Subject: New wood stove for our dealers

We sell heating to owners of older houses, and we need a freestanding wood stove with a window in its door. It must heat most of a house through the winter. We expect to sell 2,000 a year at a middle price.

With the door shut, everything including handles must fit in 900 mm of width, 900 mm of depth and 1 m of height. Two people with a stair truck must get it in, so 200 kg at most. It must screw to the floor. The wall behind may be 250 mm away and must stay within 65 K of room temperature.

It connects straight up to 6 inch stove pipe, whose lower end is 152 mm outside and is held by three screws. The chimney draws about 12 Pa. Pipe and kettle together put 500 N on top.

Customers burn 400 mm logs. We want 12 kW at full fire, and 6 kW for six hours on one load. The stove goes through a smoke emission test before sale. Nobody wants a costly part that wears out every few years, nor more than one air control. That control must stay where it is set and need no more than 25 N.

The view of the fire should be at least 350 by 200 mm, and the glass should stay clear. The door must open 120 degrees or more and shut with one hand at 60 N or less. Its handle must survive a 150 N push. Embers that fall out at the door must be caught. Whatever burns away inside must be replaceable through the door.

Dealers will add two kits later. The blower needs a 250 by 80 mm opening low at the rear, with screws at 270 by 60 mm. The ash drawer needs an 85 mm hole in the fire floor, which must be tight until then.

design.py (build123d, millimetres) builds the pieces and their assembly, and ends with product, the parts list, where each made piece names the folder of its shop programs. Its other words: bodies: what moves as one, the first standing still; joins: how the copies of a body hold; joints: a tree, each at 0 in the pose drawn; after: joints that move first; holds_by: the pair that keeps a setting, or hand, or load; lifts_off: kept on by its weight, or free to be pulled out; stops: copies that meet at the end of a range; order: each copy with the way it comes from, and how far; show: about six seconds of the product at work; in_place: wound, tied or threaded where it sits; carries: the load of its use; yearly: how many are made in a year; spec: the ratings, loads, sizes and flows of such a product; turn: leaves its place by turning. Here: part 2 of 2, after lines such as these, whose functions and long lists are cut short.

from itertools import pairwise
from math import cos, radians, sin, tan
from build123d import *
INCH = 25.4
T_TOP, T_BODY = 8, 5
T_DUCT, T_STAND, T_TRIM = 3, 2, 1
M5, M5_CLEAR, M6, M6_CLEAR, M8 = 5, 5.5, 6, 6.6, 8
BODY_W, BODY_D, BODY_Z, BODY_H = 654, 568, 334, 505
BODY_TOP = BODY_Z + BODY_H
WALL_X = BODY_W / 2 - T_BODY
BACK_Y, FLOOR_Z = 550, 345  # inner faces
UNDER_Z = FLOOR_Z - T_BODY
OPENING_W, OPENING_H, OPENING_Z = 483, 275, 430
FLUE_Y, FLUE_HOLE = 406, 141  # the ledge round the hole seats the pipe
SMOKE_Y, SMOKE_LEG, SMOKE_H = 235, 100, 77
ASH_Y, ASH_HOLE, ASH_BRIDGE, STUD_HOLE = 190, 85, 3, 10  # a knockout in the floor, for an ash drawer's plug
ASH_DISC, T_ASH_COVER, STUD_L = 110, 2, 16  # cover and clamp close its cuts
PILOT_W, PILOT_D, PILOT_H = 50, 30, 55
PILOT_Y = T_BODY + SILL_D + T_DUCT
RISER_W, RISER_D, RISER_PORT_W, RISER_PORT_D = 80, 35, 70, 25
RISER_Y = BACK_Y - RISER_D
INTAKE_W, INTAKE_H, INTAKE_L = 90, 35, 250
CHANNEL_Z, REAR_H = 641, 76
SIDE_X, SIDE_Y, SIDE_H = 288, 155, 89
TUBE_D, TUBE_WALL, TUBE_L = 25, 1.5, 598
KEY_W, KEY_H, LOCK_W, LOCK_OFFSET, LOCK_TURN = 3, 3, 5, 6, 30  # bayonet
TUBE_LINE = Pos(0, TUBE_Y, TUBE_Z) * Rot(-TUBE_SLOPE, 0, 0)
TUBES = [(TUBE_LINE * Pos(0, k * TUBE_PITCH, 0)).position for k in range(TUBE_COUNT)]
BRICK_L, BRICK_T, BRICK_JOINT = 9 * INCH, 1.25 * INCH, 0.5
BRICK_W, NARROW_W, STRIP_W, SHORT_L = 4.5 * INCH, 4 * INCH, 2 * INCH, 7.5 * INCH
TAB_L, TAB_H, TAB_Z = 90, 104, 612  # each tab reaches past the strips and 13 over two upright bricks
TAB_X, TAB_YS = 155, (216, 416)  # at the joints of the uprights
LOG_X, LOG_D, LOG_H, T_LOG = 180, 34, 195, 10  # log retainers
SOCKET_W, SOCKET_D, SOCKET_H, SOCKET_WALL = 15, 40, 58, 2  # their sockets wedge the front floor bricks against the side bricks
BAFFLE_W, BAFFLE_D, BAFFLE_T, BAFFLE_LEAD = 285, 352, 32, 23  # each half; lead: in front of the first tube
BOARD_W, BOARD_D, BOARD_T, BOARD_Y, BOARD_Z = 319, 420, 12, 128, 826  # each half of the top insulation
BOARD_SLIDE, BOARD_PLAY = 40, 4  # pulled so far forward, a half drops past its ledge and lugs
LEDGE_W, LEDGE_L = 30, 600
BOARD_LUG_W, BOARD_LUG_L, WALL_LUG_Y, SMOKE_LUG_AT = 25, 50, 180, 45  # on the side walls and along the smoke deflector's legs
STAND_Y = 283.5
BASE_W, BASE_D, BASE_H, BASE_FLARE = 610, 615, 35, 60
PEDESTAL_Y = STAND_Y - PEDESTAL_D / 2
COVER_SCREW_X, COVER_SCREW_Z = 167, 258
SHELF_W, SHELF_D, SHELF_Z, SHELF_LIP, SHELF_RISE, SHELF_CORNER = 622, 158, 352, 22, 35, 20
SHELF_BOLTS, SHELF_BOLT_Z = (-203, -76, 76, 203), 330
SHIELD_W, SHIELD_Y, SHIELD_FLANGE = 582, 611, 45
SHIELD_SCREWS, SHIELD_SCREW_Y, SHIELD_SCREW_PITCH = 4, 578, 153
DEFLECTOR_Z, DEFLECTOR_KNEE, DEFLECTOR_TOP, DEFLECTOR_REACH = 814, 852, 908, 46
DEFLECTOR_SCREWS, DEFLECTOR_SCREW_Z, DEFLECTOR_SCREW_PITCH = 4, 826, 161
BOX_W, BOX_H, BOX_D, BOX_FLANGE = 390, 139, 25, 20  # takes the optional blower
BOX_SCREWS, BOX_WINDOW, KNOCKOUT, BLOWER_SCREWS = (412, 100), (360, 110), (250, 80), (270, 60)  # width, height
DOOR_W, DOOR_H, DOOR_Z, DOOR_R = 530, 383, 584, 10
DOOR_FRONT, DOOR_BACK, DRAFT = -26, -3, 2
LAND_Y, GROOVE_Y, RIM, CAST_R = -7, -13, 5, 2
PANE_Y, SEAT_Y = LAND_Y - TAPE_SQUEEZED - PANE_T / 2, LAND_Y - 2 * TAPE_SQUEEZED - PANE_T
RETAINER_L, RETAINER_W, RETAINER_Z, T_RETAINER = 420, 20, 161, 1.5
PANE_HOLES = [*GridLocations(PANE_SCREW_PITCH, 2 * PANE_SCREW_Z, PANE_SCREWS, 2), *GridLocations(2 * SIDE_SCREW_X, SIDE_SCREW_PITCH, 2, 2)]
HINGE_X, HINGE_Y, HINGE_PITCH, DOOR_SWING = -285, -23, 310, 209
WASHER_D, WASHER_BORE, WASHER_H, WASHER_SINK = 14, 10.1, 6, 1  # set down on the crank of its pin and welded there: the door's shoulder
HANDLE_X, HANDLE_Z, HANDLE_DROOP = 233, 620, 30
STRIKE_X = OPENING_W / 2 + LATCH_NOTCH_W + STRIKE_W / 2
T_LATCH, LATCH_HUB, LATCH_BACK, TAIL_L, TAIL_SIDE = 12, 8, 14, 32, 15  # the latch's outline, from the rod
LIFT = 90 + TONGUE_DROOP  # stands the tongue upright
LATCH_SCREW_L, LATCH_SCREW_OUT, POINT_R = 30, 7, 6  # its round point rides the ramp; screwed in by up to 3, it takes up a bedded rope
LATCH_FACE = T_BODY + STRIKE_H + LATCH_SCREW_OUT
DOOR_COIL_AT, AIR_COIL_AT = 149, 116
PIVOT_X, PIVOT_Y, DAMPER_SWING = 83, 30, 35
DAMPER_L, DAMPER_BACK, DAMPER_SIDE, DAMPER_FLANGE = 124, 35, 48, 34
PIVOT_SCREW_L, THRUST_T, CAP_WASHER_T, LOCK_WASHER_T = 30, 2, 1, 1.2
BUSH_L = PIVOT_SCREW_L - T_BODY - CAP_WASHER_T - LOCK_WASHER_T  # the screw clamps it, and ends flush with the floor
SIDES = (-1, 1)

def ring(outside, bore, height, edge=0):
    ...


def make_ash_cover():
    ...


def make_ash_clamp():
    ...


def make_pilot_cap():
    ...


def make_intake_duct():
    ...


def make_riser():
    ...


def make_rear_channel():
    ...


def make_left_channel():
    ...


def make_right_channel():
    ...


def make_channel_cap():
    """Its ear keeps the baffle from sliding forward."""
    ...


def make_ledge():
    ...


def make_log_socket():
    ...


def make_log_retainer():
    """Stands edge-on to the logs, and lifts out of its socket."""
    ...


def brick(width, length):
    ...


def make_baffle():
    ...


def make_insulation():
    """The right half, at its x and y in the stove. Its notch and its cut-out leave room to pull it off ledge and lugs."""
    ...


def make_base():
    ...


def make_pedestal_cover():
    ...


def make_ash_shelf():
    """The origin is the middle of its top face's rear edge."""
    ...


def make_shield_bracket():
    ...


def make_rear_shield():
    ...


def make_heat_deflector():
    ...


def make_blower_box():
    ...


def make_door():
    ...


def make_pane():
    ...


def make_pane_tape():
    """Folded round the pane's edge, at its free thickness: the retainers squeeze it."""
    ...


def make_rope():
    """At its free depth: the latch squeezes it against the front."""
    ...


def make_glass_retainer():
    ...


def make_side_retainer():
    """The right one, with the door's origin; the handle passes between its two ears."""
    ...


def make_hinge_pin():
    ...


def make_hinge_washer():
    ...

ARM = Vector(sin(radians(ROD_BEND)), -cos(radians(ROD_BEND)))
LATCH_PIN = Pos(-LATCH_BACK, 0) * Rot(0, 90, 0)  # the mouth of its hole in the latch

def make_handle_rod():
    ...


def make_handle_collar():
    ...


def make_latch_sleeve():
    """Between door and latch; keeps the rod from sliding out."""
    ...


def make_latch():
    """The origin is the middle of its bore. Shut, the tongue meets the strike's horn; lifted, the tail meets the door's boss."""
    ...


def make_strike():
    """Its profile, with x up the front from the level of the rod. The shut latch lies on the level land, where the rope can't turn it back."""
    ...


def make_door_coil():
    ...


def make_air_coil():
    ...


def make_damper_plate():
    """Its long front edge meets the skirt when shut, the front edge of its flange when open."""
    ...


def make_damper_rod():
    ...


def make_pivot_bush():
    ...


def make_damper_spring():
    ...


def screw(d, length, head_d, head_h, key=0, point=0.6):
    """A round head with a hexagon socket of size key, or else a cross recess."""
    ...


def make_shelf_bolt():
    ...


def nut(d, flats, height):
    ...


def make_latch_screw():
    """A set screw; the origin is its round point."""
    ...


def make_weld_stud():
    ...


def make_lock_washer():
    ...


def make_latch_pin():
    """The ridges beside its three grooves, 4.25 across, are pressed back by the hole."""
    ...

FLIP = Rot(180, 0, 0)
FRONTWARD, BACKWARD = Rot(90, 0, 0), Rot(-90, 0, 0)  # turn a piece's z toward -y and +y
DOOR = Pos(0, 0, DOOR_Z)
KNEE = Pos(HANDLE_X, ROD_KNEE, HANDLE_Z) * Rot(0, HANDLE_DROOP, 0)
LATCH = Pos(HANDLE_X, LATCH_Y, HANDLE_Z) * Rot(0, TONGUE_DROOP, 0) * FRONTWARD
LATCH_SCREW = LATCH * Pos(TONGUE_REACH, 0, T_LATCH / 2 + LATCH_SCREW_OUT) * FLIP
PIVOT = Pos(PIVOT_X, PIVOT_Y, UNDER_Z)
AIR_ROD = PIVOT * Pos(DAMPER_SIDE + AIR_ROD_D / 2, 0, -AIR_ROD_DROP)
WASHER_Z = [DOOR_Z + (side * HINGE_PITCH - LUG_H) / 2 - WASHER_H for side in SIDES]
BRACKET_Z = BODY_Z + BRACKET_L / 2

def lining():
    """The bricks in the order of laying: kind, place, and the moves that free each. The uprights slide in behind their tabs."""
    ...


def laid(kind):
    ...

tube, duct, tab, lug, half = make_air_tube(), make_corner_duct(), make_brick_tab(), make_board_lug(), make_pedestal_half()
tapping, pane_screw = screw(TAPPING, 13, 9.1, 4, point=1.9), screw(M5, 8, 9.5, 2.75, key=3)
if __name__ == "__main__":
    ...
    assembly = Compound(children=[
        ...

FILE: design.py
        Pos(0, PILOT_Y + PILOT_D / 2, FLOOR_Z + PILOT_H) * make_pilot_cap(),  # Pilot cap-1
        *[Pos(s * LOG_X, PILOT_Y + SOCKET_D / 2, FLOOR_Z) * make_log_socket() for s in SIDES],  # Log socket
        *[Pos(s * LOG_X, PILOT_Y + SOCKET_D / 2, FLOOR_Z) * make_log_retainer() for s in SIDES],  # Log retainer

        Pos(0, BACK_Y, UNDER_Z - INTAKE_H) * make_intake_duct(),  # Intake duct-1
        Pos(0, BACK_Y - RISER_D / 2, FLOOR_Z) * make_riser(),  # Riser-1
        Pos(0, RISER_Y, CHANNEL_Z) * make_rear_channel(),  # Rear channel-1
        Pos(-SIDE_X, SIDE_Y, CHANNEL_Z) * make_left_channel(),  # Left channel-1
        Pos(SIDE_X, SIDE_Y, CHANNEL_Z) * make_right_channel(),  # Right channel-1
        *[Pos(s * SIDE_X, SIDE_Y - T_DUCT / 2, CHANNEL_Z) * Rot(0, 0, 90 - 90 * s) * FRONTWARD * make_channel_cap() for s in SIDES],  # Channel cap
        *[Pos(at) * FRONTWARD * tube for at in TUBES],  # Air tube
        *[Pos(s * SIDE_X, y, TAB_Z) * Rot(0, 0, -90 * s) * FRONTWARD * tab for s in SIDES for y in TAB_YS],  # Brick tab
        *[Pos(s * TAB_X, RISER_Y, TAB_Z) * FRONTWARD * tab for s in SIDES],  # Brick tab
        Pos(0, BACK_Y - LEDGE_W / 2, BOARD_Z - T_DUCT) * make_ledge(),  # Ledge-1
        *[Pos(s * (WALL_X - BOARD_LUG_L / 2), WALL_LUG_Y, BOARD_Z - T_DUCT) * lug for s in SIDES],  # Board lug
        *[Pos(0, SMOKE_Y, BOARD_Z - T_DUCT) * Rot(0, 0, 45 * s) * Pos(s * SMOKE_LUG_AT, -BOARD_LUG_W / 2) * lug for s in SIDES],  # Board lug
        *[TUBE_LINE * Pos(s * BAFFLE_W / 2, BAFFLE_D / 2 - BAFFLE_LEAD, TUBE_D / 2) * make_baffle() for s in SIDES],  # Baffle
        *[Pos(0, 0, BOARD_Z + BOARD_T / 2) * Rot(0, 90 - 90 * s, 0) * make_insulation() for s in SIDES],  # Insulation
        *[at * brick(BRICK_W, BRICK_L) for at in laid("Brick")],  # Brick
        *[at * brick(NARROW_W, BRICK_L) for at in laid("Narrow brick")],  # Narrow brick
        *[at * brick(STRIP_W, BRICK_L) for at in laid("Strip brick")],  # Strip brick
        *[at * brick(BRICK_W, SHORT_L) for at in laid("Short brick")],  # Short brick
        Pos(0, ASH_Y, FLOOR_Z) * make_ash_cover(),  # Ash cover-1
        Pos(0, ASH_Y, FLOOR_Z) * FLIP * make_weld_stud(),  # Weld stud-1
        Pos(0, ASH_Y, UNDER_Z) * FLIP * make_ash_clamp(),  # Ash clamp-1
        Pos(0, ASH_Y, UNDER_Z - T_DUCT) * FLIP * nut(M6, 10, 5.2),  # Nut-1
        Pos(0, STAND_Y, 0) * make_base(),  # Base-1
        *[Pos(0, STAND_Y, BASE_H) * Rot(0, 0, a) * half for a in (180, 0)],  # Pedestal half
        Pos(0, PEDESTAL_Y, BASE_H) * FRONTWARD * make_pedestal_cover(),  # Pedestal cover-1
        *[Pos(s * COVER_SCREW_X, PEDESTAL_Y - T_TRIM, BASE_H + COVER_SCREW_Z) * FRONTWARD * tapping for s in SIDES],  # Tapping screw
        Pos(0, 0, SHELF_Z) * make_ash_shelf(),  # Ash shelf-1
        *[Pos(x, -T_DUCT, SHELF_BOLT_Z) * FRONTWARD * make_shelf_bolt() for x in SHELF_BOLTS],  # Shelf bolt
        *[Pos(s * (SHIELD_W / 2 - T_TRIM), BACK_Y + T_BODY, BRACKET_Z) * Rot(0, 90 - 90 * s, 0) * make_shield_bracket() for s in SIDES],  # Shield bracket
        Pos(0, SHIELD_Y, BODY_Z) * make_rear_shield(),  # Rear shield-1
        *[Pos(s * SHIELD_W / 2, SHIELD_SCREW_Y, BRACKET_Z) * Rot(0, 90 * s, 0) * at * tapping for s in SIDES for at in GridLocations(SHIELD_SCREW_PITCH, 0, SHIELD_SCREWS, 1)],  # Tapping screw
        Pos(0, SHIELD_Y, DEFLECTOR_Z) * make_heat_deflector(),  # Heat deflector-1
        *[Pos(0, SHIELD_Y + T_TRIM, DEFLECTOR_SCREW_Z) * BACKWARD * at * tapping for at in GridLocations(DEFLECTOR_SCREW_PITCH, 0, DEFLECTOR_SCREWS, 1)],  # Tapping screw
        Pos(0, SHIELD_Y, BODY_Z + BOX_H / 2) * make_blower_box(),  # Blower box-1
        *[Pos(0, SHIELD_Y + T_TRIM, BODY_Z + BOX_H / 2) * BACKWARD * at * tapping for at in GridLocations(*BOX_SCREWS, 2, 2)],  # Tapping screw
        *[Pos(HINGE_X, HINGE_Y, z + WASHER_SINK) * make_hinge_pin() for z in WASHER_Z],  # Hinge pin
        *[Pos(HINGE_X, HINGE_Y, z) * make_hinge_washer() for z in WASHER_Z],  # Hinge washer
        Pos(STRIKE_X, T_BODY, HANDLE_Z) * Rot(0, -90, 0) * make_strike(),  # Strike-1
        DOOR * make_door(),  # Door-1
        DOOR * Pos(0, PANE_Y, 0) * make_pane(),  # Pane-1
        DOOR * Pos(0, PANE_Y, 0) * make_pane_tape(),  # Pane tape-1
        DOOR * Pos(0, GROOVE_Y, 0) * make_rope(),  # Rope gasket-1

        *[DOOR * Rot(0, a, 0) * Pos(0, LAND_Y + T_RETAINER, RETAINER_Z) * FRONTWARD * make_glass_retainer() for a in (0, 180)],  # Glass retainer
        *[DOOR * Rot(0, a, 0) * Pos(0, LAND_Y + T_RETAINER, 0) * FRONTWARD * make_side_retainer() for a in (0, 180)],  # Side retainer
        *[DOOR * Pos(0, LAND_Y + T_RETAINER, 0) * BACKWARD * at * pane_screw for at in PANE_HOLES],  # Pane screw
        KNEE * make_handle_rod(),  # Handle rod-1
        Pos(HANDLE_X, DOOR_FRONT, HANDLE_Z) * FRONTWARD * make_handle_collar(),  # Handle collar-1
        Pos(HANDLE_X, LATCH_FACE, HANDLE_Z) * FRONTWARD * make_latch_sleeve(),  # Latch sleeve-1
        LATCH * make_latch(),  # Latch-1
        LATCH * LATCH_PIN * make_latch_pin(),  # Latch pin-1
        LATCH_SCREW * make_latch_screw(),  # Latch screw-1
        LATCH_SCREW * Pos(0, 0, LATCH_SCREW_OUT + T_LATCH) * nut(M8, 13, 4),  # Latch nut-1
        KNEE * Location(Plane(ARM * DOOR_COIL_AT, x_dir=(0, 0, 1), z_dir=ARM)) * make_door_coil(),  # Door coil-1
        PIVOT * make_damper_plate(),  # Damper plate-1
        AIR_ROD * Pos(0, DAMPER_BACK, 0) * make_damper_rod(),  # Damper rod-1
        AIR_ROD * Pos(0, -AIR_COIL_AT, 0) * FRONTWARD * make_air_coil(),  # Air coil-1
        PIVOT * FLIP * make_pivot_bush(),  # Pivot bush-1
        PIVOT * FLIP * Pos(0, 0, T_BODY) * ring(20, 10.5, THRUST_T),  # Thrust washer-1
        PIVOT * FLIP * Pos(0, 0, T_BODY + THRUST_T) * make_damper_spring(),  # Damper spring-1
        PIVOT * FLIP * Pos(0, 0, BUSH_L) * ring(15, 5.3, CAP_WASHER_T),  # Cap washer-1
        PIVOT * FLIP * Pos(0, 0, BUSH_L + CAP_WASHER_T) * make_lock_washer(),  # Lock washer-1
        PIVOT * FLIP * Pos(0, 0, BUSH_L + CAP_WASHER_T + LOCK_WASHER_T) * screw(M5, PIVOT_SCREW_L, 9.5, 3.7),  # Pivot screw-1
    ])


def copies(name, last, first=1):
    return [f"{name}-{k}" for k in range(first, last + 1)]


def made(names, material="mild steel S235", finish="#38383b paint"):
    return {name: {"folder": name.lower().replace(" ", "_"), "material": material, "finish": finish} for name in names.split(", ")}


def firebrick(width, length):
    return {"bought": f"firebrick {width / INCH:g} x {length / INCH:g} x 1.25 inch", "material": "pumice concrete", "finish": "#cdbf9f stone",
            "grams": round(width * length * BRICK_T * 0.0012)}


def joined(kind, text):
    """'A-1: B-1, C-1; ...' joins each piece before a colon to those after it."""
    return [[a.strip(), b.strip(), kind] for row in text.split(";") for a, others in [row.split(":")] for b in others.split(",")]


def put(names, way, travel):
    return {"put": names.split(", ") if isinstance(names, str) else names, "from": way, "travel": travel}


def through_door(name, *moves):
    """From its place by these moves, and then straight out of the door opening."""
    return {"put": [name], "path": [*moves, (0, -650, 0)]}


ABOVE, BELOW, FRONT, BEHIND, LEFT, RIGHT = [0, 0, 1], [0, 0, -1], [0, -1, 0], [0, 1, 0], [-1, 0, 0], [1, 0, 0]
ALONG_ARM = list((KNEE * Pos(ARM)).position - KNEE.position)
ALONG_PIN = list(-(LATCH * LATCH_PIN).z_axis.direction)
# A tube comes through the door, is tilted into the right channel, raised, slid into the left and twisted; only slide and twist are listed
TUBE_STEPS = [{**put([name], RIGHT, 16), "turn": {"at": list(at), "axis": RIGHT, "angle": LOCK_TURN}} for name, at in zip(copies("Air tube", 4), TUBES)]
MID_CHAMBER = Vector(0, 300, OPENING_Z + 125)
BRICKS = [(f"{kind}-{laid(kind).index(at) + 1}", at.position, moves) for kind, at, moves in lining()]

product = {
    "name": "Wood stove on a pedestal",
    "yearly": 2000,
    "pieces": {
        **made("Shell, Floor, Back, Top, Flue collar, Smoke deflector, Sill, Air wash, Corner duct, Pilot housing, Pilot cap, Log socket, Log retainer"),
        **made("Intake duct, Riser, Rear channel, Left channel, Right channel, Channel cap, Brick tab, Ledge, Board lug, Ash cover, Ash clamp"),
        **made("Base, Pedestal half, Ash shelf, Shield bracket, Hinge washer, Strike, Handle collar, Damper plate"),
        **made("Hinge pin, Handle rod, Latch, Damper rod", "structural steel S355"),
        **made("Pedestal cover, Rear shield, Heat deflector, Blower box, Glass retainer, Side retainer", "steel DC01"),
        **made("Door", "cast iron"),
        **made("Door coil, Air coil", "spring steel", "blackened steel"),
        **made("Latch sleeve, Pivot bush", finish="blackened steel"),
        **made("Air tube, Damper spring", "stainless steel 304", "stainless steel"),
        "Brick": firebrick(BRICK_W, BRICK_L), "Narrow brick": firebrick(NARROW_W, BRICK_L),
        "Strip brick": firebrick(STRIP_W, BRICK_L), "Short brick": firebrick(BRICK_W, SHORT_L),
        "Baffle": {"bought": f"vermiculite board {BAFFLE_W} x {BAFFLE_D} x {BAFFLE_T}, 1100 C", "material": "vermiculite", "finish": "#c4a878 stone", "grams": 1950},
        "Insulation": {"bought": "refractory fibre board 12 mm, 1260 C, cut to outline", "material": "ceramic fibre board", "finish": "#e8e4d8 stone", "grams": 400},
        "Pane": {"bought": "glass-ceramic pane 434 x 311 x 4, 760 C", "material": "glass", "finish": "clear", "grams": 1400},
        "Pane tape": {"bought": "self-adhesive stove glass tape 19 x 3", "material": "woven fibreglass cloth", "finish": "black cloth", "grams": 45},
        "Rope gasket": {"bought": "stove rope gasket 5/8 inch", "material": "braided fibreglass cloth", "finish": "grey cloth", "grams": 190},
        "Latch pin": {"bought": "grooved pin ISO 8740 4 x 26, headless, steel, 8.8 kN double shear", "material": "steel", "finish": "blackened steel", "grams": 2.5},
        "Latch screw": {"bought": "round point socket set screw M8 x 30, JIS B 1177, stainless A2", "material": "stainless steel 304", "finish": "stainless steel", "grams": 9,
                        "threads": [{"male": True, "d": M8, "pitch": 1.25, "from": [0, 0, 2], "to": [0, 0, LATCH_SCREW_L]}]},
        "Latch nut": {"bought": "ISO4035 M8", "finish": "stainless steel"},
        "Weld stud": {"bought": "weld stud M6 x 16, ISO 13918 PT, steel 4.8, copper plated", "material": "mild steel S235", "finish": "copper plated steel", "grams": 3,
                      "threads": [{"male": True, "d": M6, "pitch": 1, "from": [0, 0, 2], "to": [0, 0, STUD_L]}]},
        "Cap washer": {"bought": "large or penny washer ISO7093 M5, 15 x 1, zinc steel", "material": "mild steel", "finish": "zinc steel", "grams": 1.2},
        "Lock washer": {"bought": "spring lock washer M5, DIN 127 B, 5.1 x 9.2 x 1.2", "material": "zinc steel", "finish": "zinc steel", "grams": 0.4},
        "Thrust washer": {"bought": "ISO7089 M10"}, "Nut": {"bought": "ISO4032 M6"}, "Pivot screw": {"bought": "ISO7045 M5x30"},
        "Shelf bolt": {"bought": "ISO4017 M5x8"}, "Pane screw": {"bought": "ISO7380 M5x8", "finish": "stainless steel"},
        "Tapping screw": {"bought": "TAPPING 4.8x13", "finish": "blackened steel"},
    },
    "bodies": {
        "body": ["Shell-1"],
        "door": ["Door-1", "Pane-1", "Pane tape-1", "Rope gasket-1", *copies("Glass retainer", 2), *copies("Side retainer", 2), *copies("Pane screw", 10)],
        "handle": ["Handle rod-1", "Handle collar-1", "Latch sleeve-1", "Latch-1", "Latch pin-1", "Latch screw-1", "Latch nut-1", "Door coil-1"],
        "damper": ["Damper plate-1", "Damper rod-1", "Air coil-1"],
    },
    "joins": [
        # MIG seams, airtight round the firebox and its ducts; the stud is welded by capacitor discharge
        *joined("weld", """Shell-1: Floor-1, Back-1, Top-1, Sill-1, Air wash-1, Left channel-1, Right channel-1, Board lug-1, Board lug-2, Strike-1;
            Shell-1: Channel cap-1, Channel cap-2; Back-1: Riser-1, Left channel-1, Right channel-1, Ledge-1;
            Floor-1: Back-1, Sill-1, Pilot housing-1, Log socket-1, Log socket-2, Riser-1, Intake duct-1, Pedestal half-1, Pedestal half-2;
            Back-1: Top-1, Rear channel-1, Intake duct-1, Shield bracket-1, Shield bracket-2; Top-1: Flue collar-1, Smoke deflector-1;
            Sill-1: Corner duct-1, Corner duct-2, Pilot housing-1, Log socket-1, Log socket-2; Air wash-1: Corner duct-1, Corner duct-2;
            Rear channel-1: Riser-1, Left channel-1, Right channel-1, Brick tab-5, Brick tab-6; Pilot housing-1: Pilot cap-1;
            Left channel-1: Channel cap-1, Brick tab-1, Brick tab-2; Right channel-1: Channel cap-2, Brick tab-3, Brick tab-4;
            Smoke deflector-1: Board lug-3, Board lug-4; Base-1: Pedestal half-1, Pedestal half-2;
            Shell-1: Hinge pin-1, Hinge pin-2; Hinge pin-1: Hinge washer-1; Hinge pin-2: Hinge washer-2;
            Ash cover-1: Weld stud-1; Handle rod-1: Handle collar-1; Damper plate-1: Damper rod-1"""),
        *joined("press", "Latch pin-1: Handle rod-1, Latch-1"),
        *joined("press", "Door coil-1: Handle rod-1; Air coil-1: Damper rod-1"),  # twisted on, and held by their own spring
        *joined("glue", "Rope gasket-1: Door-1; Pane tape-1: Pane-1"),  # high-temperature silicone in the groove; the tape's own adhesive
        *joined("glue", "Ash cover-1: Floor-1"),  # bedded in stove cement, which only seals it
        # The lining lies loose, so that it can grow with heat and be renewed; the baffle spans all four tubes
        *joined("rests", """Baffle-1: Air tube-1, Air tube-4; Baffle-2: Air tube-1, Air tube-4;
            Insulation-1: Ledge-1, Board lug-1, Board lug-3; Insulation-2: Ledge-1, Board lug-2, Board lug-4;
            Log retainer-1: Floor-1; Log retainer-2: Floor-1; Short brick-1: Ash cover-1;
            Strip brick-1: Brick-1, Brick-2; Strip brick-3: Narrow brick-1, Brick-3; Strip brick-4: Brick-4, Brick-5;
            Strip brick-5: Brick-6, Brick-7; Strip brick-7: Narrow brick-2, Brick-8; Strip brick-8: Brick-9, Brick-10"""),
        *[[name, "Floor-1", "rests"] for name, at, _ in BRICKS if at.Z < FLOOR_Z + BRICK_L and name != "Short brick-1"],
    ],
    "joints": [
        {"name": "door", "type": "hinge", "on": "body", "moves": "door", "at": [HINGE_X, HINGE_Y, DOOR_Z], "axis": BELOW, "range": [0, DOOR_SWING],
         "after": {"latch": LIFT}, "lifts_off": True},
        {"name": "latch", "type": "hinge", "on": "door", "moves": "handle", "at": [HANDLE_X, 0, HANDLE_Z], "axis": FRONT, "range": [0, LIFT],
         "holds_by": "hand"},  # lifted, it falls back by its weight; shut, the rope's pull clamps it on the strike's land
        {"name": "damper", "type": "hinge", "on": "body", "moves": "damper", "at": list(PIVOT.position), "axis": BELOW, "range": [0, DAMPER_SWING],
         "holds_by": ["Damper plate-1", "Floor-1"]},
    ],
    "stops": [
        {"joint": "latch", "at": 0, "between": ["Latch-1", "Strike-1"]},
        {"joint": "latch", "at": LIFT, "between": ["Latch-1", "Door-1"]},
        {"joint": "door", "at": DOOR_SWING, "between": ["Door-1", "Shell-1"]},
        {"joint": "damper", "at": 0, "between": ["Damper plate-1", "Shell-1"]},
        {"joint": "damper", "at": DAMPER_SWING, "between": ["Damper plate-1", "Shell-1"]},
    ],
    "order": [
        {"put": ["Shell-1"]}, put("Floor-1", BEHIND, 600), put("Strike-1", BEHIND, 600),
        {"group": "ducts", "steps": [{"put": ["Sill-1"]}, put(copies("Corner duct", 2), ABOVE, 40), put("Air wash-1", ABOVE, 100)]},
        put("@ducts", BEHIND, 600), put("Pilot housing-1", ABOVE, 520), put("Pilot cap-1", ABOVE, 460), put(copies("Log socket", 2), BEHIND, 550),
        *[step for side, cap, tabs, inward in (("Left", 1, copies("Brick tab", 2), RIGHT), ("Right", 2, copies("Brick tab", 4, 3), LEFT)) for step in (
            {"group": side, "steps": [{"put": [f"{side} channel-1"]}, put(f"Channel cap-{cap}", FRONT, 20), put(tabs, inward, 20)]},
            put(f"@{side}", BEHIND, 450))],  # each is clamped to its own wall
        {"group": "back", "steps": [{"put": ["Back-1"]}, put("Riser-1", FRONT, 20), put("Rear channel-1", FRONT, 20), put(copies("Brick tab", 6, 5), FRONT, 20),
                                    put("Ledge-1", FRONT, 20)]},
        put("@back", BEHIND, 80), put(copies("Board lug", 2), ABOVE, 30),
        {"group": "top", "steps": [{"put": ["Top-1"]}, put("Flue collar-1", ABOVE, 20), put("Smoke deflector-1", BELOW, 30), put(copies("Board lug", 4, 3), FRONT, 60)]},
        put("@top", ABOVE, 100), put("Intake duct-1", BELOW, 60), put(copies("Shield bracket", 2), BEHIND, 50),
        *[step for k in (1, 2) for step in (  # a jig sets both washers to the door's lugs
            {"group": f"hinge {k}", "steps": [{"put": [f"Hinge pin-{k}"]}, put(f"Hinge washer-{k}", ABOVE, 35)]}, put(f"@hinge {k}", FRONT, 70))],
        {"group": "stand", "steps": [{"put": ["Base-1"]}, put(copies("Pedestal half", 2), ABOVE, 40)]}, put("@stand", BELOW, 60),
        # The body is now painted; all that lies in the firebox goes in through the door opening
        {"group": "ash cover", "steps": [{"put": ["Ash cover-1"]}, put("Weld stud-1", BELOW, 20)]},
        {"put": ["@ash cover"], "path": [[0, 0, 200], [0, -350, 0]]},
        *[{"put": [name], "path": [[0, 0, -80], [0, -350, 0]]} for name in ("Ash clamp-1", "Nut-1")],
        {"group": "damper", "steps": [{"put": ["Damper plate-1"]}, put("Damper rod-1", RIGHT, 20)]},
        *[{"put": [name], "path": [[0, 0, -60], [0, -250, 0]]}
          for name in ("@damper", "Pivot bush-1", "Thrust washer-1", "Damper spring-1", "Cap washer-1", "Lock washer-1", "Pivot screw-1")],
        {"put": ["Pedestal cover-1"], "turn": {"at": [0, PEDESTAL_Y - T_TRIM, BASE_H], "axis": RIGHT, "angle": 30}, "path": [[0, -13, 23], [0, -250, 0]]},
        put(copies("Tapping screw", 2), FRONT, 250),
        put("Ash shelf-1", FRONT, 80), put(copies("Shelf bolt", 4), FRONT, 180),
        {"group": "shield", "steps": [{"put": ["Rear shield-1"]}, put("Heat deflector-1", BEHIND, 60), put(copies("Tapping screw", 14, 11), BEHIND, 20),
                                      put("Blower box-1", BEHIND, 20), put(copies("Tapping screw", 18, 15), BEHIND, 40)]},
        put("@shield", BEHIND, 60), put(copies("Tapping screw", 6, 3), LEFT, 90), put(copies("Tapping screw", 10, 7), RIGHT, 90),
        *[through_door(name, (0, -BOARD_SLIDE, 0), (0, 0, -86), (-s * BOARD_W / 2, -20, 0), (0, 0, -190)) for name, s in zip(copies("Insulation", 2), SIDES)],
        *[through_door(name, *moves, tuple(MID_CHAMBER - sum(map(Vector, moves), at))) for name, at, moves in BRICKS],
        TUBE_STEPS[-1],
        *[{**through_door(name, (0, -65, 0), (0, 0, -45), (-s * BAFFLE_W / 2, 0, 0), (0, 0, -90)), "turn": {"at": list(TUBES[-1]), "axis": RIGHT, "angle": 7}}
          for name, s in zip(copies("Baffle", 2), SIDES)],
        *TUBE_STEPS[-2::-1],
        *[through_door(name, (0, 0, 90)) for name in copies("Log retainer", 2)],
        {"group": "door", "steps": [
            {"put": ["Door-1"]},
            {"group": "handle", "steps": [{"put": ["Handle rod-1"]}, put("Handle collar-1", BEHIND, 70)]}, put("@handle", FRONT, 70),
            put("Latch sleeve-1", BEHIND, 40), put("Latch-1", BEHIND, 20), put("Latch pin-1", ALONG_PIN, 50),
            put("Latch screw-1", BEHIND, 30), put("Latch nut-1", BEHIND, 20),
            {"group": "pane", "steps": [{"put": ["Pane-1"]}, {"put": ["Pane tape-1"], "in_place": "wound"}]},  # folded round the edge
            {"put": ["@pane"], "path": [[0, 14, 0], [-20, 0, 0], [0, 50, 0]]},
            put(copies("Glass retainer", 2), BEHIND, 20), {"put": copies("Side retainer", 2), "path": [[0, 10, 0], [-25, 0, 0], [0, 50, 0]]},
            put(copies("Pane screw", 10), BEHIND, 20), {"put": ["Rope gasket-1"], "path": [[0, 17, 0], [20, 0, 0], [0, 50, 0]]}]},
        {"put": ["@door"], "path": [[0, 0, 26], [-12.5, 0, 0], [0, -220, 0]]},  # a fitter hangs it open, with the handle up
        put("Door coil-1", ALONG_ARM, 90), put("Air coil-1", FRONT, 80),
    ],
    "show": [
        {"move": {"damper": DAMPER_SWING}, "seconds": 0.8}, {"move": {"latch": LIFT}, "seconds": 0.8}, {"move": {"door": 120}, "seconds": 1.6},
        {"move": {"door": 0}, "seconds": 1.4}, {"move": {"latch": 0}, "seconds": 0.8}, {"move": {"damper": 10}, "seconds": 0.8},
    ],
    "carries": [{"on": ["Top-1"], "newtons": 500}, {"on": ["Ash shelf-1"], "newtons": 80}],  # flue pipe and kettle; a log
    "spec": {
        "size": [None, None, DEFLECTOR_TOP], "grams": 170000, "hot": {"Baffle-1": 700, "Baffle-2": 700, "Top-1": 350},
        "flows": [
            {"of": "air", "bar": 0.00012, "in": [0, PIVOT_Y, UNDER_Z + T_BODY / 2], "out": [0, FLUE_Y, BODY_TOP + T_TOP / 2], "open": {"damper": DAMPER_SWING}, "bore": 10},
            {"of": "air", "bar": 0.00012, "in": [0, BACK_Y - INTAKE_L + 10, UNDER_Z - INTAKE_H / 2], "out": [0, FLUE_Y, BODY_TOP + T_TOP / 2], "bore": 3},
        ],
        "loads": [{"joint": "latch", "newtons": 150}, {"joint": "damper", "newtons": 100}],  # a hand's full force against the stops
    },
}
